**Crop-spraying drone for public plant-protection services**

**Who needs it**
- Regional services that treat locusts, crop disease and invasive weeds where tractors can't go. They buy by tender, 200 machines a year, and repair them in district depots.

**What it must do**
- Carry 76 kg of liquid in a 20 US gallon (75.7 l) tank.
- Spray up to 20 l/min, with droplet size set from the ground in flight. No dripping after shut-off; environmental requirements of ISO 23117-1.
- Spray out one full tank on one battery.
- Show the liquid left to within 2 kg, for the dose record.
- Hold its height over the crop and stop for obstacles.
- Full thrust at least 1.5 times take-off weight. If any one motor stops, land under control with a full tank.
- Survive a level 2 g landing with a full tank.

**Size and handling**
- At most 3.5 m wide and long with blades turning, for take-off from field tracks.
- At most 90 kg with battery, without liquid.
- Folds for the road by hand, without tools, and holds itself folded.
- Filled from cans: mouth at most 650 mm above the ground.
- Blades, motors and motor controllers are changed with hex keys.

**Must fit**
- The services' battery packs: 68.4 V, 38 Ah, 400 A (800 A peak), 194 × 270 × 274 mm high, 15 kg, lifted by a top handle.

**Environment**
- 0 to 45 °C, sun, dust, rain, hosing down, crop chemicals.

**Cost**
- Factory cost at most 14,000 dollars without battery. Tooling is written off over 1,000 machines.

**Maker**
- A mid-sized equipment builder with assembly, electronics, machining, sheet metal, welding and 3D printing. Outside suppliers cast, forge, extrude, press, mould plastics and rubber, and lay up composites.

The designer's answer:

## What the loads are

I budget 68 kg for the machine with its battery. Part volumes give about 78 kg, so I size for the heavier case: 78 + 76 = 154 kg, or 1,511 N. Each corner lifts 378 N in hover. I plan 650 N a corner at full thrust, 2,600 N in all.

A 2 g landing puts 154 × 9.81 × 2 / 4 = 755 N on each leg.

## Eight rotors on four arms

| Choice | Option | Result |
|---|---|---|
| Rotors | Four single, 1.75 m discs at the 3.5 m limit | 9.6 m² of disc, but one stopped motor drops it |
| | Eight in a ring, 1.025 m discs at the limit | 6.6 m², but eight arms to fold and latch |
| | **Four coaxial pairs, 1.38 m discs** | 6.0 m², four arms, 3.07 × 3.01 m |
| Tank | On top of the frame | 296 mm deep; a mouth under 650 mm puts the lower blades about 200 mm above the ground |
| | **Slung under the frame** | Mouth at 544 mm |
| Spray | Pressure nozzles | The orifice ties droplet size to flow |
| | **Spinning discs** | Speed sets droplet size, pumps set flow |

With one motor stopped, its partner still gives at least half a pair's thrust, 325 N. The opposite corner is throttled to match and the other two give 430 N each, which balances while the centre of mass is near the middle.

## Arms that fold and lock

The rear rotor stands 890 mm from its root: 650 N × 0.868 m = 564 N m at the stub's first pin hole. The 50 × 45 carbon tube has a net section modulus of 3,480 mm³ there, so 162 MPa without help from the bond, but also without the hole's notch effect; the strength of the drilled tube is still to be tested. Aluminium tubes of the same size would add 1.2 kg to the machine.

The hinge faces meet 580 mm from the rotor, where full thrust makes 377 N m. The joint wants to open about its top edge, 31 mm above the arm's axis: 12.2 kN, shared by hinge pin and latch. They stand 42 and 38 mm to the sides, so the latch takes 42/80 of it, 6.4 kN, and its 8 mm pivot sees 64 MPa in double shear. The latch is a 7075 lever that hooks behind an eccentric bolt, which sets its take-up; a detent pin locks its tail.

Front arms fold back 140°. Rear arms fold forward 130° and their rubber-lined clips grip the front tubes.

With an empty tank, folding both front arms first moves the centre of mass back. With the battery out, I estimate it from part volumes at 240 mm behind the middle and 565 mm above the ground. The runners end at 292 mm, so a slope of about 5° would tip the machine on to whoever folds it. I allow folding on slopes up to 10°, which takes 240 + 565 × tan 10° = 340 mm. A foot bolted to each end of both skids reaches 420 mm, enough for about 16°; other orders of folding, and the battery in, need less. If the machine leans on two feet, each carries 385 N: 70 MPa where it leaves its seat. The feet end 3 mm above the ground, so that a level landing rests on the runners.

## Torque and force at each axis

| Axis | Needs | Has |
|---|---|---|
| Rotor | 11 N m in hover, 19 at full thrust (38 and 86 A from 68.4 V, 85% efficient, 1,910 and 2,500 rpm) | 17 rated, 28 peak (0.212 N m/A × 80 and 132 A) |
| Spray disc | 0.073 N m for 5 l/min flung off a 58 mm disc at 10,000 rpm, and a little for air drag | 0.10 rated |
| Pump | 17 W: 10 l/min at 1 bar | 104 W at the shaft (0.11 N m at 9,000 rpm) |
| Arm | 377 N m at full thrust | Faces, pin and latch; bending of the hook and pins, and fatigue, still to be worked out |
| Boom wing | No drive; holding against wind and jolts | Threaded sleeve when open, rubber friction washers when folded |

The rotors are direct-drive outrunners, so there is no gearbox to service. Of the two 6003 bearings in each motor, one takes the whole thrust of 325 N, against a dynamic rating of about 6 kN.

## A tank that weighs itself

Two 7075 rails hold the tank on four load cells. The liquid's centre lies 225 mm behind the front rail, of 340 mm between rails, so each rear cell carries 25 kg of liquid and each front one 13. Cells of 200 kg leave room for landings. Rod ends keep side loads out of them, and two flat stays aimed at the liquid's centre stop the tank from swinging.

The filler sits on a hump behind the frame, clear of the battery. A foot valve shuts the outlet when the filter bowl comes off.

## Materials and processes at 200 a year

The cost aim keeps injection moulds to thin housings, blades and discs. The tank is rotomoulded, because a blow mould costs far more.

| Pieces | Material | Process and what it asks |
|---|---|---|
| Crossbeams, hinge blocks, knuckles, motor mounts, skid feet | 6061-T6 | Milled; pocket corners take a cutter |
| Side beams | 6061-T6 box, 40 × 60 × 2.5 | Sawn, drilled, one window milled |
| Latch levers, propeller hubs; tank rails | 7075-T6 | Milled; sawn from bar |
| Hinge pins, motor shafts | 420 stainless | Turned, ground |
| Controller saddles | 6063-T6 | Extruded; one section all along |
| Decks, battery hangers, sensor plate, braces | 5052-H32 | Laser cut; hangers bent |
| Skids | 6061-T6 tube, 28 × 2 | Bent in one plane as T4, then aged to T6 |
| Hood, nose, front box | ASA | Injection moulded, with draft |
| Blades | PA6-GF30 | Moulded in two shots, so that the 14 mm root has no voids |
| Pod covers, spray heads | PA6-GF30 | Injection moulded |
| Spray discs | Acetal | Injection moulded |
| Tank | HDPE, 3.5 mm | Rotomoulded; openings cut afterwards |
| Cap, filler neck, outlet | HDPE | Turned |
| Boom clamps | PA12 | Powder printed; three skewed bores, two hands |

## Bought parts, cables and hoses

Motor cores, pumps, atomiser motors, load cells, radars, flight controller and carbon tubes are bought. One radar scans all round, others look forward and down.

The pack drops on to a floating socket with two copper bus bars. Every motor has its own 100 A fuse and pair of leads, run inside beams and arms. Three loose coils in the tube outboard of each hinge pay out the length that folding takes. The spray hoses run under the tank and along the boom, and an anti-drip valve stands at each disc.

## Building and repairing it

1. Bond and screw the frame; hang the tank with its rails and cells; bolt on the skids with their feet.
2. Fit the stub arms, then the outer arms with motors and controllers already on them.
3. Fit the battery hangers, decks, bus bars, hood and nose.
4. Fit pumps, front box and boom, then the propellers, and lower the battery in.

A motor comes off with its half of the mount. A controller comes off with four screws and plugged power leads.

## Check against the brief

| Target | Verdict |
|---|---|
| 76 kg, 75.7 l | To be tested: volume on the first moulded tank |
| 20 l/min | To be tested; the pumps are rated 24 together |
| Droplet size, no dripping, ISO 23117-1 | To be tested |
| One tank on one battery | To be tested: 3.8 min of spraying; 80% of 38 Ah at an estimated 300 A lasts 6.1 min |
| Liquid left to 2 kg | To be tested; hoses and stays may take some load |
| Height and obstacles | To be tested |
| Thrust 1.5 times weight | 1.72 if each corner gives the planned 650 N; to be tested on a rig |
| One motor stopped | Balances by calculation; to be tested |
| 2 g landing | 150 MPa in the leg (755 N × 196 mm / 992 mm³), yield about 276; to be tested with sockets, screws and the skids' feet |
| 3.5 m | Met: 3.07 × 3.01 m |
| 90 kg | 68 kg budgeted, 78 from part volumes; to be weighed |
| Folds by hand and holds | Folding met: pins, levers and sleeves need no tool. The hold of clips and friction washers on the road, and the stand on a 10° slope while folding, are to be tested |
| Mouth at 650 mm | Met: 544 mm |
| Hex keys | Met for blades, motors and controllers: their screws take keys of 2.5 to 5 mm |
| Battery pack | Size met: 2 mm clear at each side, 1 mm at each end. The fit of contacts and catches is to be tested on the services' packs |
| Environment | To be tested; hood, controllers and front box have gaskets |
| 14,000 dollars | Not costed: parts, labour and tooling over 1,000 machines must be added up before release; sawn, laser-cut and printed parts and the rotomoulded tank serve it |

These weak spots stay open:
- On ground much steeper than 10°, the empty machine can still tip on to whoever folds it, so the manual must forbid folding on any slope above 10°. The buyer is still to be asked whether that limit will do; if not, the feet must be longer.
- A full-load 2 g landing on two feet alone, nose or tail first, would put about 380 MPa in the legs (1,511 N × 251 mm / 992 mm³) and bend them.
- A full-load 2 g landing on one skid would double the leg's stress to about 300 MPa and bend it. The brief asks for a level landing only; the buyer hasn't yet said whether these two count. If they do, the leg tube needs a section modulus of at least 1,380 mm³.
- Full thrust draws about 700 A, above the pack's steady 400 A and the motors' rated torque, so it is for short bursts. How long motors and pack bear it at 45 °C must be measured before release.
- After a motor stops, its partner also runs above its rating. The pilot must land at once, and a rig must show that the motor lasts until then.

design.py (build123d, millimetres) builds the pieces and their assembly, and ends with product, the parts list, where each made piece names the folder of its shop programs. Its other words: bodies: what moves as one, the first standing still; joins: how the copies of a body hold; joints: a tree, each at 0 in the pose drawn; stops: copies that meet at the end of a range; followers: pushed along until they touch; cables: drawn only; order: each copy with the way it comes from, and how far; show: about six seconds of the product at work; bends: pressed aside as the other moves; carries: the load of its use; yearly: how many are made in a year; spec: the ratings, loads, sizes and flows of such a product; drives: what moves each axis; tools: tool points with their payload; balances: it walks, flies, swims or balances. Part 1 of 5:

FILE: design.py
"""Crop-spraying drone: eight coaxial rotors on four folding arms, a 20 gallon tank and a boom with four atomisers. The nose points to -y."""

import functools
import math
from collections import namedtuple

from build123d import *


PITCH = {3: 0.5, 4: 0.7, 5: 0.8, 6: 1, 8: 1.25, 20: 1.5}  # ISO metric threads; M20 is fine
CLEAR = {3: 3.4, 4: 4.5, 5: 5.5, 6: 6.6, 8: 9}  # ISO 273 clearance holes
BOND, ARM_BOND = 0.1, 0.3  # play of a bonded or clamped seat, and of the arm tubes' long ones
PLUG_PLAY = 0.15  # a side, in the bore of an extruded tube
PIN_HOLE = {6: 5.98, 8: 7.98}  # reamed for a dowel that is pressed in, with retaining compound
GRIP = 0.5  # rubber bushes and plugs are so much larger than their holes
GAP = 0.4  # each half of a split clamp stands so far off the middle
LEAD = 0.5  # lead-in of bores and spigots
DRAFT, WALL = 1, 3  # of the moulded housings
SHUT_OFF = 3  # lean of the edges and ends of openings at which a mould's halves shut on each other
COVE, BOSS_COVE, RIB_COVE = 1.5, 1, 0.75  # radius of the mouldings' inside corners: of walls, of bosses and thin walls, and of ribs and screw wells
GASKET, GASKET_FREE = 1.3, 2  # closed-cell EPDM foam, squeezed by a third

# Skeleton
ROOT_X, ROOT_Y, ROOT_Z = 173, 252, 635  # where the arms leave the crossbeams
SWEEP, DIHEDRAL = 41, 2
FRONT_REACH, REAR_REACH = 817, 890  # root to rotor axis
OUTER_ARM = 580  # hinge face to rotor axis
FOLD, LATCH_SWING, BLADE_SWING, BLADE_STOW, BOOM_SWING = 140, 60, (112.5, 115), 88, 91
REAR_FOLD, SPLAY = 130.2, (9, 6)  # the rear arms clip on the folded front ones; front and rear blades are laid so far aside
ROTOR_POSE = {"front right": (68, 165), "front left": (141, 95), "rear right": (70, 82), "rear left": (10, 55)}  # bearing of the upper and the lower blades

# Frame
FRAME_BOTTOM, FRAME_TOP = 602, 668
CROSS_INNER, CROSS_WALL, CROSS_FLOOR, CROSS_RIB, ROOT_WALL, ROOT_FACE = 186, 5, 6, 12, 18, 72
BEAM_X, BEAM_W, BEAM_H, BEAM_WALL, BEAM_R = 122, 40, 60, 2.5, 2.5
BEAM_Z = FRAME_TOP - BEAM_H / 2
HORN, HORN_CHEEK, HORN_SLOT, HORN_WALL, HORN_FLOOR = 80, 40, 20, 10, 622  # the crossbeam's plugs, bonded and screwed in the side beams
HEEL_Y, HEEL_SIDE, HEEL_SEAT = 212, 22, 658  # the solid heel that carries an arm's moment into its plug
BEAM_SCREWS = [(CROSS_INNER - y, BEAM_Z + z) for y in (10, HORN - 10) for z in (-21, 12)]
BEAM_WINDOW = (-143, -96, 619, 657)  # y and z of the way from the bus bars into a side beam
DECK_T, DECK_END, DECK_HALF = 4, -96, 158
DECK_TOP = FRAME_TOP + DECK_T
RIB_SCREWS = [(0, 196), (0, 268)]
CORNER_SCREW, HORN_SCREW = (173, 236), (134, 166)
DECK_PORTS, DECK_SLOT = [(-124, -256), (70, -160)], (18, 122, -270, -248)  # cable holes
NOSE_PORT, BELLY_PORT, PORT_D = (30, 622), (45, 235), 16  # cable holes of a crossbeam

# Arms
STUB_D, TUBE_D, TUBE_WALL = 50, 45, 2.5
ROOT_FLANGE, ROOT_T, ROOT_BOLTS, ROOT_LENGTH, ROOT_PILOT, ROOT_PIN = 66, 10, 25, 50, 36, 22
TUBE_SEAT, TUBE_SHORT, TUBE_HOLE = 4, 0.5, CLEAR[6]  # floor under a tube's end; the cross pins are set wet in clearance holes
BLOCK_L, BLOCK_HALF, BLOCK_Z, BLOCK_SOCKET, BLOCK_PIN, CABLE_WAY = 82, 29, 31, 50, -57, 34
HINGE_Y, HINGE_R, HINGE_GAP, HINGE_D = 42, 12.5, 19, 10
LATCH_Y, LATCH_X, LATCH_GAP, LATCH_PIN, LATCH_EDGE = -38, 14, 21, 8, -47
KEEPER_HEAD_D, KEEPER_CAM, KEEPER_THROW = 10, 9, 0.4  # the latch hooks over an eccentric bolt, which sets its take-up
LOCK_AT, LOCK_D, SENSOR_X, SENSOR_D = (-68, -36), 6, -23.5, 6.5
KNUCKLE_L, KNUCKLE_BOSS, KNUCKLE_BOLT = 44, 43, 24
FERRULE_L, COLLAR_L = 52, 14
ESC_X, ESC_L, ESC_W, ESC_T = -155, 124, 62, 28  # the speed controllers, from the rotor axis
ESC_SCREWS = [(x, y) for x in (-55, 55) for y in (-26, 26)]
ESC_FLOOR, ESC_POST, ESC_SEAT, ESC_FIN, FIN_PITCH = 24, 21, 22, 32, 6
ESC_RIM, ESC_CORNER, ESC_FOOT, ESC_SCREW_SEAT = 2.5, (48, 18.5), (51, 22), 20  # the case stands on four feet when its gasket is squeezed
ESC_BOARD, ESC_POSTS = (94, 54), [(x, s * y) for x, y in ((-32, 21), (42.5, 22.5)) for s in (-1, 1)]
ESC_SUPPLY, ESC_SIGNAL, ESC_OUTPUT = (-20, 5), -29.5, 42  # where the leads end on the board
WIRE_HOLE, ESC_LIGHT_PLUG, BULLET = 4.4, (-42, 6), (8, 13)
LINK_BOARD, LINK_X, LINK_GAP, LINK_HOLE = (54, 54), 11.5, 4.5, 2  # the capacitor bank stands on four pins over the transistors
LINK_PINS = [(x, y) for x in (-15.5, 19.5) for y in (-24.3, 24.3)]  # plus, then minus
ESC_PAD = (-12, 38, -25, 25)  # thermal pad under the transistors and all phase copper
ESC_LAMP, ESC_BUNG, ESC_ENTRY, ESC_PORT, ESC_PHASES = -53, 43, ESC_SUPPLY[0], 20, [(y, 15.4) for y in (-10, 0, 10)]
SADDLE_HALF, SADDLE_LUG, SADDLE_SLIT, SADDLE_SCREW, SADDLE_SCREWS = 28, 10, 6.4, -37, (-40, 40)
BOARD_T, BOARD_HOLE = 1.6, 3.2
MOUNT_H, MOUNT_PLATE, MOUNT_HALF, MOUNT_NOSE = 46, 6, 38, 42
MOUNT_CLAMP, MOUNT_EAR, MOUNT_BOLTS, MOUNT_BOLT_Y, MOUNT_DOWEL = (-92, -52), 10, (-83, -61), 33, -72
COVER_R, COVER_SCREW, CLIP_X, CLIP_Y, CLIP_Z, CLIP_W = 55, (14, 31), 20, 93.3, 8.4, 14
CLIP_BORE, CLIP_SKEW, LINER_T, LINER_END = TUBE_D + 0.8, 2.6, 3, 66  # the bore is long by the skew of the tube in it
CLIP_RIBS = (-26, -10, 8, 26)
BRACE_EYES, BRACE_W, BRACE_T = [(-42, 33), (16, -33)], 10, 2  # x and z on a pod's side
WHIP_X = 59  # along a front stub

# Motors: heights from the mount's face
MOTOR_D, MOTOR_PCD, MOTOR_PILOT, VENTS = 110, 62, 42, 24
STATOR_D, STATOR_BORE, STATOR_Z, STATOR_H, STATOR_SLOTS, MAGNETS = 100, 46, 16, 30, 36, 42
SHAFT_D, BEARING_OD, BEARING_W, BEARINGS_Z = 17, 35, 10, (4, 38)  # ball bearings 6003
CAN_BORE, CAN_Z, BELL_Z, LID_Z, LID_T = 106, 14, 52, 59, 2
PHASE_WAYS, LEAD_BUSH_D = [(x, 42.5) for x in (10, 0, -10)], 7
SHAFT_HEAD, SHAFT_TOP, SHIM = 22, 64, 0.3
BELL_BORE, BELL_FIT = 19, 0.07  # H7/y6 through the bell's whole hub: this seat carries the propeller's moment
STATOR_HOLES, STATOR_PIN = 30.5, 8  # a pin in one of its holes clocks the stator
HUB_Z, HUB_T, HUB_POST, CLAMP_T, PIVOT_R, PIVOT_D = LID_Z + LID_T, 12, (30, 44), 4, 41, 12
HUB_SCREWS = [(x, y) for x in (-8, 8) for y in (-16, 16)]
BLADE_ROOT, BLADE_EYE, BLADE_HEEL, WASHER_T = 14, 22, 21.4, 1
BLADE_BUSH_D, SPRING_H, BOLT_SHOULDER, BOLT_THREAD = 18, 1.2, 25, 7  # the disc spring, 1.6 high when free, presses with 700 N
BLADE_BUSH_BORE = PIVOT_D + 0.05  # with its hard coat, on which it runs
BLADE_Z = HUB_Z + HUB_T + WASHER_T + BLADE_ROOT / 2
CLAMP_Z = BLADE_Z + BLADE_ROOT / 2 + WASHER_T + SPRING_H
BLADE = [  # from the pivot: span, leading edge, trailing edge, thickness, pitch, rise; it rises so that its spin takes up its lift
    (12, 15, -15, 12, 0, 0), (28, 15, -15, 12, 0, 0.3), (50, 16, -19, 11.5, 7, 1.2), (82, 21, -35, 10.5, 15, 2.4), (125, 26, -49, 9.5, 17, 3.8), (200, 26, -47, 8.5, 15, 6.2),
    (320, 23, -39, 7.2, 12, 10), (450, 19, -31, 5.7, 10, 14.6), (570, 13, -24, 4.2, 8, 20), (628, 7, -21, 3, 7, 23.6), (649, -4, -19, 2.2, 7, 25)]
BLADE_LAND, BLADE_STATIONS = 1.2, 20
CORE_SPAN, CORE_SHARE, CORE_EYE, CORE_HEEL = 500, 0.4, (38, 5.2), 18.4  # a blade so thick is moulded in two shots, a core and its skin, so that it has no voids
CORE_FROM, CORE_TO = (0.06, 0.16), (0.9, 0.5)  # the core's edges as shares of the chord, at its root and at its end
CORE_PIPS, PIP_D = (3, 7, 10, 13), 5  # at these stations pips hold the core in the second mould
GATE_SCAR = 0.1  # what stays on the core's heel when its gate is cut

# Landing gear
SKID_D, SKID_WALL, SKID_BEND = 28, 2, 56
SKID_X, SKID_Y = 292, 362  # where the lines of leg and runner meet
LEG_X, LEG_Y = 126, 221  # where a leg's line meets the crossbeam's underside
HUMP_FOOT, HUMP_TOP, HUMP_H = 175, 85, 56
SOCKET_END, SOCKET_STEP, SOCKET_L, SOCKET_BOLT, SOCKET_SCREW = 12, 26, 62, 48, 24  # down the leg, but the screws to each side of it
CLAMP_W, CLAMP_EAR, CLAMP_SLIT, CLAMP_SCREW = 16, 8.6, 3.2, 15
TOE_SEAT, TOE_END, TOE_HALF, TOE_FACE, TOE_BACK, TOE_SCREWS = (196, 288), 428, 11, (15, 24), -21, (212, 272)  # the skids' feet, from the middle of the runner; they end 3 above the ground
CROSSBAR_Z, CROSSBAR, LAMP_Z, PLUG_X = 462, 15, 368, 95
STAY_T, STAY_W, STAY_RISE, STAY_SKEW = 2.5, 18, 15, (-22, -118)  # two flat stays point at the liquid's centre and keep the tank from swinging

# Cowl: each facet by three corners on the right side
COWL_WALL, COWL_EDGE, COWL_SEAM = 2.5, 6, -280
COWL = [
    [(0, -369, 691), (63, -369, 691), (0, -350, 597)], [(63, -369, 691), (64, -350, 597), (147, -290, 691)],
    [(0, -350, 597), (64, -350, 597), (0, -320, 560)], [(64, -350, 597), (128, -290, 597), (56, -320, 560)],
    [(0, -320, 560), (56, -320, 560), (0, -279, 557)], [(150, -280, 671), (155, -140, 671), (149, -280, 709)],
    [(150, -280, 640), (154, -180, 640), (104, -280, 560)], [(0, -369, 691), (63, -369, 691), (0, -290, 752)],
    [(63, -369, 691), (147, -290, 691), (60, -290, 752)], [(150, -280, 704), (155, -140, 708), (74, -280, 759)],
    [(0, -290, 757), (60, -290, 757), (0, -140, 766)], [(0, -142, 671), (100, -142, 671), (0, -150, 766)]]
HOOD_FRONT = [(0, COWL_SEAM + 1, DECK_TOP), (100, COWL_SEAM + 1, DECK_TOP), (0, COWL_SEAM + 2.6, 760)]
SHOULDERS = [COWL[5], COWL[6], COWL[11], [(0, -270, 671), (100, -270, 671), (0, -260, 727)], [(0, -260, 728), (150, -260, 724), (0, -150, 730)], [(152, -260, 708), (156, -150, 708), (138, -260, 724)]]
MAST_Y, MAST_Z, MAST_D, MAST_H, MAST_THREAD, MAST_SCREWS = -217, 774, 72, 92, 68, [(-18, 0), (18, 0)]
RTK_X, RTK_Y, RTK_Z, RTK_H = 126, -213, 737, 51
MAST_RING, RTK_RING, RING_CORD, GROOVE_W, GROOVE_H = 44, 12, 2, 2.7, 1.5  # soft O-rings, 50 Shore A, in the feet of radar and antennas seal the holes in the hood
HOOD_LUG, LUG_T, HOOD_Z = (70, -135), 4, DECK_TOP + GASKET
HOOD_RIM, HOOD_SEAL = [(150.5, COWL_SEAM + 1), (155.5, -141.5)], 5  # its gasket
WINDOW, WINDOW_Z, CAMERA_Z, CAMERA_SEAT = (76, 62), 647, 581, -312
NOSE_SCREWS = [(s * x, z) for s in (-1, 1) for x, z in ((124, 660), (58, 736), (60, 580))]
CREASE = (120, 122, 608, 650)  # a groove down each cheek
PLATE_T, PLATE_SCREWS, RADAR_SCREWS = 6, [(-76, 635), (76, 635)], [(-46, 647), (46, 647)]
FC_AT, FC_SCREWS = (-72, -202), [(x, y) for x in (-48, 48) for y in (-29, 29)]  # flight controller
RADIO_AT, RADIO_SCREWS = (-70, -257), [(-36, 0), (36, 0)]
HUB_BOARD_AT, HUB_BOARD, STANDOFF = (70, -208), (104, 68), 10
HUB_PLUGS = {  # x and y on the board, and the way that each plug faces
    **{f"front {k}": (-39.5 + 10 * k, -21, (0, -1, 0)) for k in range(9)}, "payload": (48, 12, (1, 0, 0)), "scanner": (-30, 30, (0, 1, 0)), "feed 1": (-6, 27, (0, 1, 0)), "feed 2": (20, 27, (0, 1, 0)),
    **{name: (-48.7, y, (-1, 0, 0)) for name, y in (("radio", -19.5), ("flight 1", -5), ("flight 2", 14.6))}}
HUB_BOARD_HOLES = [(x, y) for x in (-47, 47) for y in (-29, 29)]

# Battery and bus bars
BATTERY_Y, BATTERY_Z, BATTERY = 40, 470, (194, 270, 274)
HANGER_T, HANGER_X, HANGER_FLANGE, HANGER_FOOT, HANGER_TAB, HANGER_SCREWS = 2.5, 99, 36, 30, 18, (-80, -40, 40, 80)
TAB_Z, NUT_HEAD = (484, 592), 1
HANGER_TOP = FRAME_TOP + NUT_HEAD + HANGER_T
CATCH_Y, CATCH_NOSE, CATCH_TRAVEL, CATCH_BOLT = BATTERY_Y + sum(HANGER_SCREWS[:2]) / 2, 89, 10, (4, 18)  # two spring bolts hold the battery down
GUIDE_W, GUIDE_T, GUIDE_RAMP = 60, 6, (11, 30)  # leads the battery in between the hangers' tabs
SOCKET_Y, SOCKET, SOCKET_SCREWS = -119, (68, 34, 28), [(x, y) for x in (-44, 44) for y in (-10, 10)]
BUS_T, BUS_POST, POST_D, BUS_EDGE, LUG_TAB = 6, 20, 17, 7, 1.5
Bus = namedtuple("Bus", "post lugs z")  # x of its post and of its lugs' screws, and its underside
PLUS, MINUS = Bus(BUS_POST, 36, 630), Bus(-BUS_POST, 58, 654)
BUS_ROWS = (-126, -112, -140)  # y of the front arms', the rear arms' and the thin leads
FUSE_END, RING_END = (47, 0, 6.1), (22, 0, 4.1)  # where a lead leaves its fuse or its lug
BUS_COVER_SCREWS, BUS_DRAINS = [(-86, -164), (86, -164)], [(x, y) for x in (-70, 70) for y in (-168, -107)]

# Tank: each facet by three corners on the right side
TANK_WALL, TANK_EDGE, TANK_CREASE, TANK_TOP, TANK_FRONT, TANK_BACK, TANK_SIDE, TANK_WAIST, SUMP_Z = 3.5, 14, 6, 454, -172, 460, 343, 236, 158
TAIL_FRONT, TAIL_TOP = 232, 520  # the filler sits on a hump behind the rear rail
LIQUID = (0, 89, 330)  # its centre when the tank is full
BROW = (136, -180, 389, 423)  # a rib across the front: half its length, its face, its foot and its top
BROW_DEPTH, BROW_BOSSES = 100, (-60, 60)  # it runs back under the front rail, which is screwed to two bosses on it, so that the stays hold the tank itself
RAIL, RAIL_HOLE, LUG_Z, TANK_STEP = 20, 8.4, 356, 418
POST_PLAY, POST_SINK = 4, 10  # a post slides so far each way to meet the moulded tank; its screws' heads are sunk
Rail = namedtuple("Rail", "y z side link top")  # side: the tank's half width there; link: x of its load cells; top: what they hang under
FRONT_RAIL = Rail(-136, 444, TANK_SIDE, BEAM_X, FRAME_TOP - BEAM_H)
REAR_RAIL = Rail(204, 468, TANK_WAIST, 80, FRAME_BOTTOM)
BOSS_T, BOSS_D, BOSS_SPIGOT, CELL_H = 9, 36, 22, 34
EYE_D, EYE_BALL, EYE_STUD, EYE_REACH = 24, 12, 34, 22  # each load cell hangs between two rod ends M8
CLEVIS_DROP, CLEVIS_W, CLEVIS_CHEEKS = 25, 20, (-15, 20)  # the pin's screw is tapped in the thicker cheek
FILLER, FILLER_D, FILLER_HOLE, FILLER_THREAD, NECK_H = (0, 370), 104, 112, 120, 24
VENT_BORE = 6  # the cap lets air in as fast as both pumps draw
LEVEL_AT, LEVEL_D, METER_Z = (-190, 85), 24, 380
OUTLET_Y, OUTLET_HOLE, OUTLET_BORE, OUTLET_D, OUTLET_T, SEAL = 20, 40, 32, 76, 10, 1.6  # a 2 mm seal is squeezed to SEAL
MANIFOLD_SCREWS = [(x, y) for x in (-12, 12) for y in (-27, 27)]
FOOT_D, FOOT_Z, FOOT_LIFT = 26, (3, 13), 8  # the foot valve, which the bowl holds open
MANIFOLD_D, MANIFOLD_H, MANIFOLD_FLAT, PUMP_DROP = 70, 52, 25, 24
BOWL_D, BOWL_H, BOWL_FLOOR, BOWL_FLUTES, BOWL_TURNS = 48, 22, -19.5, 8, 9 * 360
STRAINER_D, STRAINER_L, STRAINER_SEAT = 22, 67, 1.5  # both its ends stand in recesses
MANIFOLD_Z = SUMP_Z - OUTLET_T
BOX_Z, BOX, BOX_BASE, BOX_COVER, BOX_EAR, BOX_BOSSES = 316, (230, 140), 26, 44, 4, (-70, 70)
BOX_SCREWS = [(x, y) for x in (-121, 121) for y in (-60, 60)]
SPRAY_BOARD, BOX_POST = (120, 96), 15
SPRAY_BOARD_HOLES = [(x, y) for x in (-55, 55) for y in (-43, 43)]
BOX_RADAR_X, BOX_RADAR_Z, BOX_RADAR_SCREWS, BELLY_RADAR_SCREWS = 70, 34, [(0, -46), (0, 46)], (-66, 66)
ENTRY_PITCH, ENTRY_Z, ENTRY_D, BREATHER_AT, STATUS_AT, STATUS_D, RADAR_HOLE = 12, 17, 6, (-28, -54), (0, -19), 8, 10
ENTRY_WAYS = [((k - 1.5) * ENTRY_PITCH, 0) for k in range(4)]
SPRAY_PLUGS = [  # behind the right, left and two lower cable entries: x and y on the board, and the way that each plug faces
    *[[(s * 54, 16 * k - 24, (s, 0, 0)) for k in range(4)] for s in (1, -1)], *[[(s * 25 + 12 * k - 18, -42, (0, -1, 0)) for k in range(4)] for s in (1, -1)]]
HEIGHT_RADAR_PLUG, BOX_RADAR_PLUG, STATUS_PLUG, PAYLOAD_CAN_PLUG = [(*p, (0, 0, 1)) for p in ((0, -19), (17, 10), (-9.5, -15), (36, 38))]

# Boom: lengths from its root
BOOM_ROOT, BOOM_SWEEP, BOOM_RISE = (245, 336, 217), 32, 6
BOOM_D, BOOM_MID_D, BOOM_MID_END, BOOM_END = 20, 25, 205, 578
STRAP_Z, STRAP_SCREW = 33, 22
TIES = {"Wing tie": (190, 12, 0), "Lead tie": (320, 4, -60)}  # place on the wing, room for what each holds, and its slant
FORK_SEAT, BOOM_PIN, BOOM_SLOT, JOINT_D, TONGUE_SEAT, TONGUE_END, SLEEVE_END, SLEEVE_TURNS = 38, 70, 10, 28, 89, 110, 122, 22 * 360
TONGUE_T, WING_WASHER = BOOM_SLOT - 0.3, (18, 2, 1.4)  # two rubber washers in recesses of the tongue brake the wing: diameter, thickness, recess
OUTER_HEAD, INNER_HEAD = (721, -80), (441, -106)  # the foot of each atomiser motor
OUTER_SHELL = [(572, -13), (601, -17), (662, -28), (696, -40), (699, -52), (743, -52), (745, -14), (684, 25), (608, 25), (572, 13)]
INNER_SHELL = [(368, -12), (358, -30), (354, -54), (382, -61), (413, -68), (419, -78), (463, -78), (457, -38), (412, -22), (404, -12)]
OUTER_CLAMP, INNER_CLAMP = (538, 578), (368, 406)  # from and to
INNER_LEAD, OUTER_LEAD = (350, -42, 0), (604, -26, 25)  # where a motor's lead goes in, and its slope
Head = namedtuple("Head", "shell foot clamp lead screws ears")
HEAD_KINDS = {"Inner": Head(INNER_SHELL, INNER_HEAD, INNER_CLAMP, INNER_LEAD, [(387, -23), (444, -47)], [(387, 17)]),
              "Outer": Head(OUTER_SHELL, OUTER_HEAD, OUTER_CLAMP, OUTER_LEAD, [(625, 10), (700, -2)], [(556, 17), (556, -17)])}
HEAD_W, HEAD_SEAM, ATOMISER_D, ATOMISER_H, HEAD_SCREW = 34, 0.2, 36, 50, 26
FRONT_EAR, BACK_EAR = 5, 7
VALVE_TIP, VALVE_SLOPE, VALVE_EYE, VALVE_BRANCH = (-27, -1), 36, 56, (0, -20, 68)
DISC_D, DISC_FACE, DISC_RIBS = 58, -10, 18
CUP_SLOT = 2.4  # between each two ribs a slot lets the liquid out of the cup on to the face
CUP_R, CUP_H, SPOUT_R, SPOUT_Z, SPOUT_D = 13, 3.5, 9.3, -3.2, 5  # the feed tube runs on under the motor and pours into a cup round the hub

UP, DOWN = (Align.CENTER, Align.CENTER, Align.MIN), (Align.CENTER, Align.CENTER, Align.MAX)
ALONG = Rot(0, 90, 0)  # lays a turned piece along x
FLIP = Rot(180, 0, 0)
X, Y, Z = Vector(1, 0, 0), Vector(0, 1, 0), Vector(0, 0, 1)


# ---------------------------------------------------------------- features


def polar(r, angle):
    return r * math.cos(math.radians(angle)), r * math.sin(math.radians(angle))


def at(point, out=Z, x=None):
    """A place whose z points out of a face."""
    return Location(Plane(origin=point, z_dir=out, x_dir=x) if x else Plane(origin=point, z_dir=out))


def on(points, z, out=Z):
    return [at((x, y, z), out) for x, y in points]


def outline(corners):
    """A sketch through corners (x, y) or (x, y, radius)."""
    if sum(a[0] * b[1] - b[0] * a[1] for a, b in zip(corners, [*corners[1:], corners[0]])) < 0:
        corners = corners[::-1]
    with BuildSketch() as flat:
        Polygon(*[c[:2] for c in corners], align=None)
        for x, y, r in (c for c in corners if len(c) > 2 and c[2]):
            fillet(flat.vertices().sort_by_distance((x, y, 0))[0], r)
    return flat.sketch


def mirrored(half):
    """Corners of the right half, and their images on the left."""
    return [*half, *[(-c[0], *c[1:]) for c in reversed(half) if c[0]]]


def slab(corners, low, high, plane=Plane.XY, mode=Mode.ADD):
    extrude(plane.offset(low) * outline(corners), high - low, dir=plane.z_dir, mode=mode)


def oblong(x0, x1, y0, y1, r=0):
    return [(x0, y0, r), (x1, y0, r), (x1, y1, r), (x0, y1, r)]


def block(x0, x1, y0, y1, z0, z1, r=0, plane=Plane.XY, mode=Mode.ADD):
    slab(oblong(x0, x1, y0, y1, r), min(z0, z1), max(z0, z1), plane, mode)


def drafted(corners, base, end, plane=Plane.XY, mode=Mode.ADD, lean=DRAFT):
    """A prism that narrows from its base to its end."""
    way = math.copysign(1, end - base)
    face = Plane(plane.offset(base).origin, plane.x_dir, plane.z_dir * way) * outline([(c[0], way * c[1], *c[2:]) for c in corners])
    extrude(face, abs(end - base), taper=lean, mode=mode)


def notch(half, rim, floor, r):
    """An opening about x = 0 that is open to a moulding's rim, and widest there."""
    return mirrored([(half - (rim - floor) * math.tan(math.radians(SHUT_OFF)), floor, r), (half, rim)])


def edges_at(piece, axis, level):
    """The edges that lie in one plane."""
    return piece.edges().filter_by(Plane(axis.position, z_dir=axis.direction)).filter_by_position(axis, level - 0.01, level + 0.01)


def inside_corners(part, edges):
    """Those of the edges at which two faces meet in a notch."""
    sides = {edge: [face.normal_at(edge @ 0.5) for face in part.faces() if edge in face.edges()] for edge in edges}
    return [edge for edge, (a, *b) in sides.items() if b and a.get_angle(b[0]) > 30 and part.is_inside(edge @ 0.5 + (a - b[0]).normalized() / 20)]


def turned(profile, mode=Mode.ADD):
    revolve(Plane.XZ * outline(profile), Axis.Z, mode=mode)


def boss(places, d, height, top=None, mode=Mode.ADD):
    """Round bosses that rise from their places; top is the diameter of a drafted end."""
    with Locations(*places):
        Cone(d / 2, top / 2, height, align=UP, mode=mode) if top else Cylinder(d / 2, height, align=UP, mode=mode)


def post(places, d, height, mode=Mode.ADD):
    """Moulded bosses, or the pins that core them: d at their ends."""
    boss(places, d + 2 * height * math.tan(math.radians(DRAFT)), height, d, mode)


def cored_hole(places, d, depth):
    """A moulded hole: d at its middle, wider at the face from which its pin draws."""
    boss([place * FLIP for place in places], d + depth / 80, depth, d - depth / 80, Mode.SUBTRACT)


def drill(places, d, depth, lead=0):
    with Locations(*places):
        Cylinder(d / 2, depth, align=DOWN, mode=Mode.SUBTRACT)
        if lead:
            Cone(d / 2, d / 2 + lead, lead, align=DOWN, mode=Mode.SUBTRACT)


def tap(places, d, depth):
    """Blind threads, with the core drilled on for the tap's lead."""
    drill(places, d, depth)
    drill(places, d - PITCH[d], depth + 2 * PITCH[d])


def faceted(facets, inside, edge):
    """The sharp core of a body whose facets lie edge further out, mirrored about x = 0."""
    with BuildPart() as core:
        with Locations(inside):
            Box(1600, 1600, 1600)
        for corners in facets:
            a, b, c = map(Vector, corners)
            out = (b - a).cross(c - a).normalized()
            out = out if out.dot(a - Vector(inside)) > 0 else -out
            for s in (1, -1) if abs(out.X) > 1e-6 and not inside[0] else (1,):
                split(bisect_by=Plane((s * a.X, a.Y, a.Z), z_dir=(s * out.X, out.Y, out.Z)).offset(-edge), keep=Keep.BOTTOM)
    return core.part


def faired(rows, count):
    """Rows at even steps, on curves that pass through the given ones without overshoot."""
    steps = [math.hypot(b[0] - a[0], 2 * (b[1] - a[1])) for a, b in zip(rows, rows[1:])]
    rates = [[(v - u) / h for u, v in zip(a, b)] for a, b, h in zip(rows, rows[1:], steps)]
    slopes = [rates[0], *([2 * p * q / (p + q) if p * q > 0 else 0 for p, q in zip(a, b)] for a, b in zip(rates, rates[1:])), rates[-1]]
    for i in range(count):
        s, k = i * sum(steps) / (count - 1), 0
        while k < len(steps) - 1 and s > steps[k]:
            s, k = s - steps[k], k + 1
        t, h = s / steps[k], steps[k]
        yield [(1 + 2 * t) * (1 - t) ** 2 * a + t * (1 - t) ** 2 * h * p + t * t * (3 - 2 * t) * b + t * t * (t - 1) * h * q for a, b, p, q in zip(rows[k], rows[k + 1], slopes[k], slopes[k + 1])]


# ---------------------------------------------------------------- places

Arm = namedtuple("Arm", "name sx sy bearing reach root hinge folding pod side")
Rotor = namedtuple("Rotor", "name arm motor hub blades turn sense")


def lay_arm(name, sx, sy):
    bearing, reach = math.degrees(math.atan2(sy * polar(1, SWEEP)[1], sx * polar(1, SWEEP)[0])), FRONT_REACH if sy < 0 else REAR_REACH
    root = Pos(sx * ROOT_X, sy * ROOT_Y, ROOT_Z) * Rot(0, 0, bearing) * Rot(0, -DIHEDRAL, 0)
    hinge, side = root * Pos(reach - OUTER_ARM, 0, 0), -sx * sy  # front arms fold backward, rear arms forward
    return Arm(name, sx, sy, bearing, reach, root, hinge, hinge if side > 0 else hinge * FLIP, root * Pos(reach, 0, 0), side)


def lay_rotor(arm, level):
    turn = ROTOR_POSE[arm.name][level < 0] - arm.bearing
    motor = (arm.pod if level > 0 else arm.pod * FLIP) * Pos(0, 0, MOUNT_H)
    blades = [arm.pod * Rot(0, 0, turn + a) * Pos(PIVOT_R, 0, level * (MOUNT_H + BLADE_Z)) for a in (0, 180)]
    return Rotor(f"{arm.name} {'upper' if level > 0 else 'lower'}", arm, motor, motor * Rot(0, 0, level * turn), blades, turn, -level * arm.side)


def leg_line(sx, sy):
    top = Vector(sx * LEG_X, sy * LEG_Y, FRAME_BOTTOM)
    return top, (top - Vector(sx * SKID_X, sy * SKID_Y, SKID_D / 2)).normalized()


def leg_socket(sx, sy):
    """z up the leg, x level."""
    top, up = leg_line(sx, sy)
    return at(top, up, Z.cross(up).normalized())


def post_x(rail):
    return rail.side + BOSS_T + RAIL / 2


def on_leg(sx, sy, z, toward):
    """A place on a leg: y is square to the plane of the two front or rear legs and points to the rear, x toward +x or -x."""
    top, up = leg_line(sx, sy)
    back = up.cross(X).normalized()
    return at(top + up * ((z - top.Z) / up.Z), up * toward, back.cross(up * toward))


ARMS = [lay_arm("front right", 1, -1), lay_arm("front left", -1, -1), lay_arm("rear right", 1, 1), lay_arm("rear left", -1, 1)]
ROTORS = [lay_rotor(arm, level) for arm in ARMS for level in (1, -1)]
ESCS = [arm.pod * at((ESC_X, s * SADDLE_HALF, 0), Y * s, X) for arm in ARMS for s in (1, -1)]
LEGS = [(1, -1), (1, 1), (-1, -1), (-1, 1)]
ENDS = [Rot(0, 0, 180), Location()]  # the front and the rear crossbeam
SKID_SLANT = math.hypot(SKID_X - LEG_X, FRAME_BOTTOM - SKID_D / 2)
SKIDS = [turn * Pos(SKID_X, 0, SKID_D / 2) * Rot(0, -math.degrees(math.asin((SKID_X - LEG_X) / SKID_SLANT)), 0) * at((0, 0, 0), X, Y) for turn in ENDS[::-1]]
SKID_FEET = [turn * Pos(SKID_X, 0, SKID_D / 2) * end for turn in ENDS[::-1] for end in (Location(), FLIP)]
BAR_CLAMPS = [on_leg(s, -1, CROSSBAR_Z, -s) for s in (1, -1)]
LAMP_CLAMPS = [on_leg(s, -1, LAMP_Z, -1) for s in (1, -1)]
WHIP_CLAMPS = [arm.root * at((WHIP_X, 0, 0), X, -Z) for arm in ARMS[:2]]
BAR_END = BAR_CLAMPS[0] * at((SKID_D / 2 + CLAMP_SCREW, -CLAMP_EAR - STAY_T - CROSSBAR / 2, 0), -Y)
BAR = at((0, BAR_END.position.Y, BAR_END.position.Z), BAR_END.z_axis.direction, X)
STAY_X = BAR_END.position.X * (LIQUID[1] - FRONT_RAIL.y) / (LIQUID[1] - BAR_END.position.Y)
STAYS = [Pos(s * STAY_X, FRONT_RAIL.y, FRONT_RAIL.z + RAIL / 2) for s in (1, -1)]
BOOMS = [Pos(s * BOOM_ROOT[0], *BOOM_ROOT[1:]) * Rot(0, 0, 90 - s * (90 - BOOM_SWEEP)) * Rot(0, -BOOM_RISE, 0) for s in (1, -1)]
BOOM_LEGS = [on_leg(s, 1, BOOM_ROOT[2], 1) for s in (1, -1)]
HEADS = [boom * Pos(x, 0, z) for boom in BOOMS for x, z in (INNER_HEAD, OUTER_HEAD)]
VALVE = Pos(VALVE_TIP[0], 0, VALVE_TIP[1]) * Rot(0, VALVE_SLOPE - 90, 0)  # z runs up the feed tube
RAILS = [FRONT_RAIL, REAR_RAIL]
TANK_LUGS = [at((s * rail.side, rail.y, LUG_Z), X * s) for rail in RAILS for s in (1, -1)]
TANK_POSTS = [at((s * post_x(rail), rail.y, LUG_Z), Z, X * s) for rail in RAILS for s in (1, -1)]
RAIL_BOSSES = [Pos(x, FRONT_RAIL.y, BROW[3]) for x in BROW_BOSSES]
TANK_BOSSES = [*TANK_LUGS, *RAIL_BOSSES, *[at((x, TANK_FRONT, BOX_Z), -Y) for x in BOX_BOSSES], at((0, TANK_BACK, METER_Z), Y, X)]
NECK = Pos(*FILLER, TAIL_TOP)
MANIFOLD = Pos(0, OUTLET_Y, MANIFOLD_Z)
PUMPS = [MANIFOLD * at((s * (MANIFOLD_FLAT + SEAL), 0, -PUMP_DROP), X * s, Y) for s in (1, -1)]
SPRAY_BOX = at((0, TANK_FRONT - BOSS_T, BOX_Z), -Y, X)
ENTRIES = [at((BOX[0] / 2, 0, ENTRY_Z), X, Y), at((-BOX[0] / 2, 0, ENTRY_Z), -X, -Y), *[at((x, -BOX[1] / 2, ENTRY_Z), -Y, X) for x in (26.5, -26.5)]]
HANGERS = [Pos(0, BATTERY_Y, 0) * turn for turn in ENDS[::-1]]
CROSS_OUTER = ROOT_Y + polar(ROOT_FACE / 2, SWEEP)[0]
PLATE_FACE = -CROSS_OUTER - PLATE_T
ROOT_SCREWS = [at((ROOT_T, y, z), X) for y in (-ROOT_BOLTS, ROOT_BOLTS) for z in (-ROOT_BOLTS, ROOT_BOLTS)]
SOCKET_SEATS = [(leg_socket(*leg) * Pos(x, 0, 0)).position for leg in LEGS for x in (-SOCKET_SCREW, SOCKET_SCREW)]
HEEL_SCREWS = [(p.X, p.Y) for p in SOCKET_SEATS if abs(p.X) > LEG_X]
MOTOR_SCREWS = [polar(MOTOR_PCD / 2, 45 + 90 * k) for k in range(4)]


# ---------------------------------------------------------------- frame


def crossbeam_plan(wall=0, end=0, r=3):
    """The right half of a crossbeam's outline, drawn in by wall, and by end at the arm's face."""
    along, across = Vector(*polar(1, SWEEP)), Vector(*polar(1, SWEEP + 90))
    middle = Vector(ROOT_X, ROOT_Y) - along * end
    inner = middle - across * (ROOT_FACE / 2 - wall)
    outer = middle + across * ((CROSS_OUTER - wall - middle.Y) / across.Y)
    heel = inner - along * ((inner.Y - CROSS_INNER - wall) / along.Y)
    return [(p.X, p.Y, r) for p in (heel, inner, outer)]


HORN_HALF = (BEAM_W / 2 - BEAM_WALL - PLUG_PLAY, BEAM_H / 2 - BEAM_WALL - PLUG_PLAY)
HORN_TAPS = [at((s * (BEAM_X + HORN_HALF[0]), y, z), X * s) for s in (1, -1) for y, z in BEAM_SCREWS]


def make_crossbeam():
    roots, (half_w, half_h) = [arm.root for arm in ARMS[2:]], HORN_HALF
    slot, near, far = BEAM_X + half_w - HORN_WALL, CROSS_INNER + CROSS_WALL, CROSS_OUTER - CROSS_WALL  # the slot is the cables' way from the side beam into the tub
    x, y, r = crossbeam_plan(ROOT_FACE / 2 - HEEL_SIDE, ROOT_WALL, 11)[1]
    heel = [(slot, near, r), (slot, HEEL_Y, 6), (x - (y - HEEL_Y) / math.tan(math.radians(SWEEP)), HEEL_Y, r), (x, y, r)]
    tub = [(CROSS_RIB / 2, near, r), *heel, crossbeam_plan(CROSS_WALL, ROOT_WALL, r)[2], (CROSS_RIB / 2, far, r)]
    with BuildPart() as beam:
        slab(mirrored(crossbeam_plan(end=-3, r=0)), FRAME_BOTTOM, FRAME_TOP)
        for root in roots:
            split(bisect_by=Plane(root * ALONG), keep=Keep.BOTTOM)
        for s in (1, -1):
            slab([(s * x, y, r) for x, y, r in tub], FRAME_BOTTOM + CROSS_FLOOR, FRAME_TOP, mode=Mode.SUBTRACT)
            block(s * BEAM_X - half_w, s * BEAM_X + half_w, BEAM_Z - half_h, BEAM_Z + half_h, -CROSS_INNER, HORN - CROSS_INNER, plane=Plane.XZ)
            block(s * slot, s * (slot - HORN_SLOT), CROSS_INNER - HORN - 1, near + r + 1, HORN_FLOOR, FRAME_TOP, mode=Mode.SUBTRACT)
            block(s * slot, 0, CROSS_INNER - HORN - 1, CROSS_INNER - HORN_CHEEK, FRAME_BOTTOM, FRAME_TOP, mode=Mode.SUBTRACT)  # the outer wall runs on past the load cell's screw
            tap([at((s * HORN_SCREW[0], HORN_SCREW[1], BEAM_Z + half_h))], 5, 9)
            tap([at((s * CORNER_SCREW[0], CORNER_SCREW[1], FRAME_TOP))], 5, 11)
            drill(on([(s * REAR_RAIL.link, REAR_RAIL.y)], FRAME_BOTTOM, -Z), CLEAR[8], CROSS_FLOOR)
            drill(on([(s * BELLY_PORT[0], BELLY_PORT[1])], FRAME_BOTTOM, -Z), PORT_D, CROSS_FLOOR)
            drill([at((s * NOSE_PORT[0], CROSS_OUTER, NOSE_PORT[1]), Y)], PORT_D, CROSS_WALL)
        tap(HORN_TAPS, 5, 12)
        for root in roots:
            drill([root * ALONG * Rot(0, 0, 20)], ROOT_PILOT, ROOT_WALL + 4, LEAD)
            tap([root * screw * Pos(0, 0, -ROOT_T) for screw in ROOT_SCREWS], 6, 13)
        block(-CROSS_RIB, CROSS_RIB, 210, 258, ROOT_Z, FRAME_TOP, mode=Mode.SUBTRACT)  # signal cables cross here
        tap(on(RIB_SCREWS, FRAME_TOP), 5, 12)
        drill([at((x, CROSS_OUTER, z), Y) for x, z in PLATE_SCREWS], 4, CROSS_WALL)
        drill([at(p, -Z) for p in SOCKET_SEATS if p.Y > 0], CLEAR[8], FRAME_TOP - FRAME_BOTTOM)
        drill(on([p for p in HEEL_SCREWS if p[1] > 0], FRAME_TOP), 15, FRAME_TOP - HEEL_SEAT)
    return beam.part


def box_section(w, h, wall, r, low, high, plane):
    block(-w / 2, w / 2, -h / 2, h / 2, low, high, r, plane)
    block(wall - w / 2, w / 2 - wall, wall - h / 2, h / 2 - wall, low, high, max(r - wall, 0), plane, Mode.SUBTRACT)


def make_side_beam(side):
    y0, y1, z0, z1 = BEAM_WINDOW
    with BuildPart() as beam:
        box_section(BEAM_W, BEAM_H, BEAM_WALL, BEAM_R, -CROSS_INNER, CROSS_INNER, Plane.XZ)
        drill([at((side * BEAM_W / 2, s * y, z - BEAM_Z), X * side) for s in (1, -1) for y, z in BEAM_SCREWS], CLEAR[5], BEAM_WALL)
        drill(on([(side * (HORN_SCREW[0] - BEAM_X), -HORN_SCREW[1])], BEAM_H / 2), CLEAR[5], BEAM_WALL)
        drill(on([(0, BATTERY_Y + y) for y in HANGER_SCREWS], BEAM_H / 2), 7, BEAM_WALL)  # for rivet nuts M5
        if side < 0:  # clears a screw of the flight controller
            drill(on([(FC_AT[0] + FC_SCREWS[1][0] + BEAM_X, FC_AT[1] + FC_SCREWS[1][1])], BEAM_H / 2), CLEAR[4], BEAM_WALL)
        drill(on([(0, FRONT_RAIL.y)], -BEAM_H / 2, -Z), CLEAR[8], BEAM_WALL)
        drill(on([(0, FRONT_RAIL.y)], BEAM_H / 2), 14, BEAM_WALL)  # the load cell's screw goes in here
        block(y0, y1, z0 - BEAM_Z, z1 - BEAM_Z, -side * BEAM_W / 2, 0, 6, Plane.YZ, Mode.SUBTRACT)
    return beam.part


def shifted(origin, points):
    return [(origin[0] + x, origin[1] + y) for x, y in points]


def both(point, sy=1):
    return [(s * point[0], sy * point[1]) for s in (1, -1)]


DECK_SCREWS = [*[(x, -y) for x, y in RIB_SCREWS], *both(HORN_SCREW, -1)]
DECK_TAPS = {3: [*shifted(FC_AT, FC_SCREWS), *shifted(RADIO_AT, RADIO_SCREWS), *BUS_COVER_SCREWS], 4: [*shifted((0, SOCKET_Y), SOCKET_SCREWS), *both(HOOD_LUG)]}


def make_front_deck():
    heel, inner, outer = [(x, -y, r) for x, y, r in crossbeam_plan(end=1.5)]
    with BuildPart() as deck:
        slab(mirrored([outer, inner, (DECK_HALF, inner[1] + (inner[0] - DECK_HALF) * math.tan(math.radians(SWEEP)), 6), (DECK_HALF, DECK_END, 6)]), 0, DECK_T)
        drill(on([*DECK_SCREWS, *both(CORNER_SCREW, -1)], DECK_T), CLEAR[5], DECK_T)
        drill(on(DECK_PORTS, DECK_T), PORT_D, DECK_T)
        block(*DECK_SLOT, 0, DECK_T, 5, mode=Mode.SUBTRACT)
        drill(on(shifted(HUB_BOARD_AT, HUB_BOARD_HOLES), DECK_T), 4.2, DECK_T)  # for clinch standoffs M3
        for d, points in DECK_TAPS.items():
            drill(on(points, DECK_T), d, DECK_T)
        drill(on(both((BUS_POST, SOCKET_Y)), DECK_T), POST_D + 1, DECK_T)
    return deck.part


def make_rear_deck():
    with BuildPart() as deck:
        slab(mirrored(crossbeam_plan(end=1.5)), 0, DECK_T)
        drill(on([*RIB_SCREWS, *both(CORNER_SCREW)], DECK_T), CLEAR[5], DECK_T)
    return deck.part


def make_sensor_plate():  # carries the nose and its radar
    with BuildPart() as plate:
        slab(mirrored([(70, 572, 6), (86, 640, 10), (133, 651, 6), (133, 669, 6), (86, 682, 10), (66, 744, 6)]), 0, PLATE_T)
        block(-44, 44, 682, 730, 0, PLATE_T, 8, mode=Mode.SUBTRACT)
        block(-44, 44, 584, 632, 0, PLATE_T, 8, mode=Mode.SUBTRACT)
        drill(on([*NOSE_SCREWS, *RADAR_SCREWS], PLATE_T), 4, PLATE_T)
        drill(on(PLATE_SCREWS, PLATE_T), CLEAR[4], PLATE_T)
    return plate.part


def bent_strip(path, t, low, high, plane):
    """Sheet along a path of corners, bent at an inner radius of one thickness."""
    with BuildSketch() as section:
        with BuildLine() as middle:
            FilletPolyline(*path, radius=1.5 * t)
        trace(middle.line, line_width=t)
    extrude(plane.offset(low) * section.sketch, high - low, dir=plane.z_dir)


HANGER_HALF = BATTERY[1] / 2 + 1 - HANGER_T  # half the web's flat length
HANGER_WINDOWS = [(s * 14, s * (HANGER_HALF - 24), *heights) for s in (1, -1) for heights in ((BATTERY_Z + 32, FRAME_BOTTOM - 14), (FRAME_BOTTOM + 10, FRAME_TOP - 14))]


def make_battery_hanger():
    t, web = HANGER_T, HANGER_X + HANGER_T / 2
    top, foot = FRAME_TOP + NUT_HEAD + t / 2, BATTERY_Z - t / 2
    with BuildPart() as hanger:
        bent_strip([(web + HANGER_FLANGE, top), (web, top), (web, foot), (web - HANGER_FOOT, foot)], t, -HANGER_HALF, HANGER_HALF, Plane.XZ)
        for s in (1, -1):
            end = s * (HANGER_HALF + 1.5 * t)
            bent_strip([(web, s * (HANGER_HALF - 5)), (web, end), (web - HANGER_TAB, end)], t, *TAB_Z, Plane.XY)
        for window in HANGER_WINDOWS:
            block(*window, HANGER_X, HANGER_X + t, 12, Plane.YZ, Mode.SUBTRACT)
        drill(on([(BEAM_X, y) for y in HANGER_SCREWS], top + t / 2), CLEAR[6], t)
    return hanger.part


def make_battery_guide():
    face, (back, rise), top = BATTERY_Y + BATTERY[1] / 2 + 1.5, GUIDE_RAMP, DECK_TOP + GUIDE_T
    x, y = RIB_SCREWS[0]
    with BuildPart() as guide:
        slab([(face, top - rise - 4), (CROSS_INNER, top - rise - 4), (CROSS_INNER, DECK_TOP), (y + 9, DECK_TOP), (y + 9, top), (face + back, top), (face, top - rise)], -GUIDE_W / 2, GUIDE_W / 2, Plane.YZ)
        drill([Pos(x, y, top)], CLEAR[5], GUIDE_T)
    return guide.part


def make_bus_bar(bus):
    end, rear = bus.lugs + BUS_EDGE + 1, max(BUS_ROWS) + BUS_EDGE
    with BuildPart() as bar:
        block(-end, end, min(BUS_ROWS) - BUS_EDGE, rear, 0, BUS_T, 2)
        drill(on([(bus.post, SOCKET_Y)], BUS_T), CLEAR[8], BUS_T)
        drill(on([p for y in BUS_ROWS for p in both((bus.lugs, y))], BUS_T), 5, BUS_T)
        if bus == MINUS:  # the other bar's post passes here
            block(PLUS.post - 12, PLUS.post + 12, SOCKET_Y - 12, rear + 12, 0, BUS_T, 10, mode=Mode.SUBTRACT)
    return bar.part


def make_socket_gasket():
    with BuildPart() as gasket:
        block(-SOCKET[0] / 2, SOCKET[0] / 2, -SOCKET[1] / 2, SOCKET[1] / 2, 0, GASKET_FREE, 4)
        drill(on(both((BUS_POST, 0)), GASKET_FREE), POST_D + 1, GASKET_FREE)
    return gasket.part


BUS_TRAY, BUS_FLOOR, BUS_WALL, BUS_SEAT = (1 - HANGER_X, HANGER_X - 1, -176, DECK_END - 3), 611, 2, 4
BUS_WAYS, BUS_WAY_W = [at((x, BUS_ROWS[0] - 1, BEAM_WINDOW[2]), X * s, Y * s) for x, s in zip(BUS_TRAY, (-1, 1))], 45  # the leads' ways to the side beams

def bus_tray(inset):
    """The outside with its two screw wells, or drawn in by inset the room in it."""
    x0, x1, y0, y1 = BUS_TRAY
    with BuildPart() as tray:
        drafted(oblong(x0 + inset, x1 - inset, y0 + inset, y1 - inset, 4.5 - inset), FRAME_TOP, BUS_FLOOR + inset)
        post(on(BUS_COVER_SCREWS, BUS_FLOOR), 7 + 2 * inset, FRAME_TOP - BUS_FLOOR - BUS_SEAT * (not inset), Mode.SUBTRACT)
        fillet(edges_at(tray, Axis.Z, BUS_FLOOR + inset), BUS_WALL + BOSS_COVE - inset)
    return tray.part


def bus_way():
    return notch(BUS_WAY_W / 2, FRAME_TOP - BEAM_WINDOW[2], 0, 3)


def make_bus_cover():
    with BuildPart() as cover:
        add(bus_tray(0))
        add(bus_tray(BUS_WALL), mode=Mode.SUBTRACT)
        for place in BUS_WAYS:
            slab(bus_way(), -BUS_WALL - 2, 1, Plane(place), Mode.SUBTRACT)
        drill(on(BUS_COVER_SCREWS, FRAME_TOP), CLEAR[3], BUS_SEAT)
        drill(on(BUS_DRAINS, BUS_FLOOR + BUS_WALL), 4, BUS_WALL)
    return cover.part


# ---------------------------------------------------------------- cowl


@functools.cache
def cowl_body(inset, hood):
    """The faceted skin, drawn in by inset; the hood's ends at a front wall with draft."""
    with BuildPart() as body:
        for facets in ([*COWL, HOOD_FRONT], SHOULDERS) if hood else [COWL]:
            add(faceted(facets, (0, -240, 690), COWL_EDGE))
        offset(amount=COWL_EDGE - inset)
    return body.part


def hood_body(inset):
    """The hood with the pedestals of the radar and the two antennas."""
    mast = [Pos(0, MAST_Y, 740)], 116 - 3 * inset, MAST_Z - 740 - inset, MAST_D + 6 - 1.5 * inset
    antennas = on(both((RTK_X, RTK_Y)), 712), 42 - 2 * inset, RTK_Z - 712 - inset, 34 - 2 * inset
    with BuildPart() as body:
        add(cowl_body(inset, True))
        for sizes in (mast, antennas):
            with BuildPart() as pedestal:
                boss(*sizes)
                fillet(pedestal.edges().group_by(Axis.Z)[-1], COWL_WALL + BOSS_COVE - inset)
            fillet(body.edges(Select.NEW), BOSS_COVE + inset)
        split(bisect_by=Plane.XY.offset(HOOD_Z - bool(inset)))
    return body.part


def make_hood():
    with BuildPart() as hood:
        add(hood_body(0))
        for x, y in both(CORNER_SCREW, -1):
            drafted(oblong(x - math.copysign(28, x), x + math.copysign(7, x), y - 9, y + 9, 3), HOOD_Z, DECK_TOP + LUG_T)
        for x, y in both(HOOD_LUG):
            drafted(oblong(x - 7, x + 7, y - 14, y + 6, 3), HOOD_Z, DECK_TOP + LUG_T)
        fillet(inside_corners(hood.part, edges_at(hood, Axis.Z, DECK_TOP + LUG_T)), COVE)
        boss(on([*both(CORNER_SCREW, -1), *both(HOOD_LUG)], DECK_TOP), 10, GASKET)  # it stands on these when its gasket is squeezed
        add(hood_body(COWL_WALL), mode=Mode.SUBTRACT)
        drill(on(both(CORNER_SCREW, -1), DECK_TOP + LUG_T), CLEAR[5], LUG_T)
        drill(on(both(HOOD_LUG), DECK_TOP + LUG_T), CLEAR[4], LUG_T)
        drill(on(shifted((0, MAST_Y), MAST_SCREWS), MAST_Z), CLEAR[4], COWL_WALL)
        drill([Pos(0, MAST_Y, MAST_Z)], 14, COWL_WALL)
        drill(on(both((RTK_X, RTK_Y)), RTK_Z), CLEAR[8], COWL_WALL)
    return hood.part


def make_hood_gasket():
    with BuildPart() as gasket:
        for inset, mode in ((0, Mode.ADD), (HOOD_SEAL, Mode.SUBTRACT)):
            slab(mirrored([(x - inset, y + way * inset, 7 - inset) for (x, y), way in zip(HOOD_RIM, (1, -1))]), 0, GASKET_FREE, mode=mode)
    return gasket.part


def drafted_pocket(w, h, r, z, y0, y1, mode=Mode.SUBTRACT):
    """A pocket along y that is w x h at its floor y1 and opens by 1.5 degrees toward the front."""
    grow = 2 * (y1 - y0) * math.tan(math.radians(1.5))
    ends = [at((0, y, z), -Y, X) * outline([(sx * (w + g) / 2, sz * (h + g) / 2, r + g / 2) for sx, sz in ((1, 1), (-1, 1), (-1, -1), (1, -1))]) for y, g in ((y1, 0), (y0, grow))]
    loft(ends, ruled=True, mode=mode)


def nose_body(inset, cove=0):
    """The nose with its screw wells and the camera's recess; cove rounds their mouths."""
    with BuildPart() as body:
        add(cowl_body(inset, False))
        split(bisect_by=Plane.XZ.offset(-COWL_SEAM - bool(inset)))
        with BuildPart(mode=Mode.SUBTRACT) as wells:
            boss([at((x, PLATE_FACE - COWL_WALL + inset, z), -Y) for x, z in NOSE_SCREWS], 8.4 + 1.6 * inset, 90, 11.6 + 1.6 * inset)
            drafted_pocket(34 + 2 * inset, 26 + 2 * inset, 4 + inset, CAMERA_Z, -375, CAMERA_SEAT + inset, Mode.ADD)
            fillet(edges_at(wells, Axis.Y, CAMERA_SEAT + inset), BOSS_COVE + inset)
        if cove:
            fillet(body.edges(Select.NEW), cove)
    return body.part


def make_nose():
    with BuildPart() as nose:
        add(nose_body(0))
        add(nose_body(COWL_WALL, RIB_COVE), mode=Mode.SUBTRACT)
        with BuildPart(mode=Mode.SUBTRACT):
            for s in (1, -1):
                block(s * CREASE[0], s * CREASE[1], -375, COWL_SEAM - 8, *CREASE[2:])
            add(Pos(0, 0.8, 0) * cowl_body(0, False), mode=Mode.SUBTRACT)
        drafted_pocket(WINDOW[0] + 0.4, WINDOW[1] + 0.4, 5, WINDOW_Z, -375, -345)
        drill([at((x, PLATE_FACE, z), Y) for x, z in NOSE_SCREWS], CLEAR[4], COWL_WALL)
        drill([at((0, CAMERA_SEAT, CAMERA_Z), -Y)], CLEAR[8], COWL_WALL)
    return nose.part


RADOME = [(MAST_THREAD / 2, 0), (MAST_D / 2, 0), (MAST_D / 2, MAST_H - 4), (MAST_D / 2 - 1.2, MAST_H - 1.2), (MAST_D / 2 - 4, MAST_H), (0, MAST_H), (0, MAST_H - 3), (33.25, MAST_H - 3), (33.25, 15), (34.3, 15), (34.3, 11), (MAST_THREAD / 2, 11)]  # thread M68 x 1.5 at its foot


def make_turned(profile):
    with BuildPart() as piece:
        turned(profile)
    return piece.part


# ---------------------------------------------------------------- arms

STUB_SEAT, TUBE_R, SADDLE_R = (STUB_D + ARM_BOND) / 2, (TUBE_D + ARM_BOND) / 2, (TUBE_D + BOND) / 2
TUBE_END = MOUNT_CLAMP[1] - TUBE_SHORT
ARM_ROOT = [(15, -3), (ROOT_PILOT / 2 - 0.03 - LEAD, -3), (ROOT_PILOT / 2 - 0.03, LEAD - 3), (ROOT_PILOT / 2 - 0.03, 0), (43.5, 0), (43.5, ROOT_T), (29, ROOT_T), (29, 30), (27, ROOT_LENGTH),
            (STUB_SEAT + LEAD, ROOT_LENGTH), (STUB_SEAT, ROOT_LENGTH - LEAD), (STUB_SEAT, TUBE_SEAT), (15, TUBE_SEAT)]
FERRULE = [(STUB_SEAT + LEAD, 0), (26.5, 0), (29, FERRULE_L - 4), (29, FERRULE_L), (STUB_SEAT, FERRULE_L), (STUB_SEAT, LEAD)]
COLLAR = [(TUBE_R, 0), (29, 0), (29, 3), (24, COLLAR_L), (TUBE_R + LEAD, COLLAR_L), (TUBE_R, COLLAR_L - LEAD)]
HINGE_GROOVE = -2 * BLOCK_Z - 0.2  # to DIN 471
KEEPER_RELIEF = 0.3  # the cam ends short of the lower cheek, so that only the head seats
KEEPER_CAM_Z = (LATCH_GAP - BLOCK_Z, KEEPER_RELIEF - LATCH_GAP - BLOCK_Z)


def hinge_pin_profile(stock=0):
    """Tight under its head; stock is what grinding takes off."""
    run, tight = HINGE_D / 2 - 0.01 + stock, HINGE_D / 2 + 0.02 + stock
    return [(0, -65), (run - LEAD, -65), (run, LEAD - 65), (run, HINGE_GROOVE - 1.1), (4.8, HINGE_GROOVE - 1.1), (4.8, HINGE_GROOVE), (run, HINGE_GROOVE), (run, -10), (tight, -9), (tight, 0), (8, 0), (8, 2), (7, 3), (0, 3)]


KEEPER = [(0, -68), (3.2, -68), (4, -67), (4, -60), (3.96, -60), (3.96, KEEPER_CAM_Z[1]), (KEEPER_HEAD_D / 2 - 0.04, KEEPER_CAM_Z[1]), (KEEPER_HEAD_D / 2 - 0.04, 0), (7, 0), (7, 4), (6.5, 4.5), (0, 4.5)]  # thread M8


def make_keeper():
    """Turning it draws the latch tight or eases it; its nut then locks it."""
    top, bottom = KEEPER_CAM_Z
    with BuildPart() as keeper:
        turned(KEEPER)
        with BuildSketch(Plane.XY.offset(bottom)):
            Circle(KEEPER_HEAD_D)
            with Locations((0, -KEEPER_THROW)):
                Circle(KEEPER_CAM / 2, mode=Mode.SUBTRACT)
        extrude(amount=top - bottom, mode=Mode.SUBTRACT)
        for s in (1, -1):  # flats for a 10 mm spanner
            block(5 * s, 8 * s, -8, 8, 1, 5, mode=Mode.SUBTRACT)
    return keeper.part


def make_arm_root():
    half = ROOT_FLANGE / 2
    with BuildPart() as root:
        turned(ARM_ROOT)
        block(-half, half, -half, half, -5, ROOT_LENGTH, half - ROOT_BOLTS, mode=Mode.INTERSECT)
        drill(on([(x, y) for x in (-ROOT_BOLTS, ROOT_BOLTS) for y in (-ROOT_BOLTS, ROOT_BOLTS)], ROOT_T), CLEAR[6], ROOT_T)
        drill([at((30, 0, ROOT_PIN), X)], PIN_HOLE[6], 60)
    return root.part


def make_carbon_tube(d, wall, start, end, upright=(), level=()):
    """Along x; cross holes as (x, diameter)."""
    with BuildPart() as tube:
        boss([at((start, 0, 0), X)], d, end - start)
        boss([at((start, 0, 0), X)], d - 2 * wall, end - start, mode=Mode.SUBTRACT)
        for way, holes in ((Z, upright), (Y, level)):
            for x, hole in holes:
                drill([at(X * x + way * d, way)], hole, 2 * d)
    return tube.part


def make_stub(reach):
    face = reach - OUTER_ARM
    return make_carbon_tube(STUB_D, TUBE_WALL, TUBE_SEAT, face - BLOCK_L + BLOCK_SOCKET, [(ROOT_PIN, TUBE_HOLE), (face + BLOCK_PIN, TUBE_HOLE)])


def make_arm_tube():
    return make_carbon_tube(TUBE_D, TUBE_WALL, TUBE_SEAT - OUTER_ARM, TUBE_END, [(KNUCKLE_BOLT - OUTER_ARM, TUBE_HOLE), (MOUNT_DOWEL, 6.1)], [(ESC_X + ESC_ENTRY, ESC_PORT)])


KNUCKLE_LAND = [(0, HINGE_Y - HINGE_R), (3.3, HINGE_Y - HINGE_R), (6.2, HINGE_Y - 10.8)]  # a flat where the eye meets the face, for the cutter
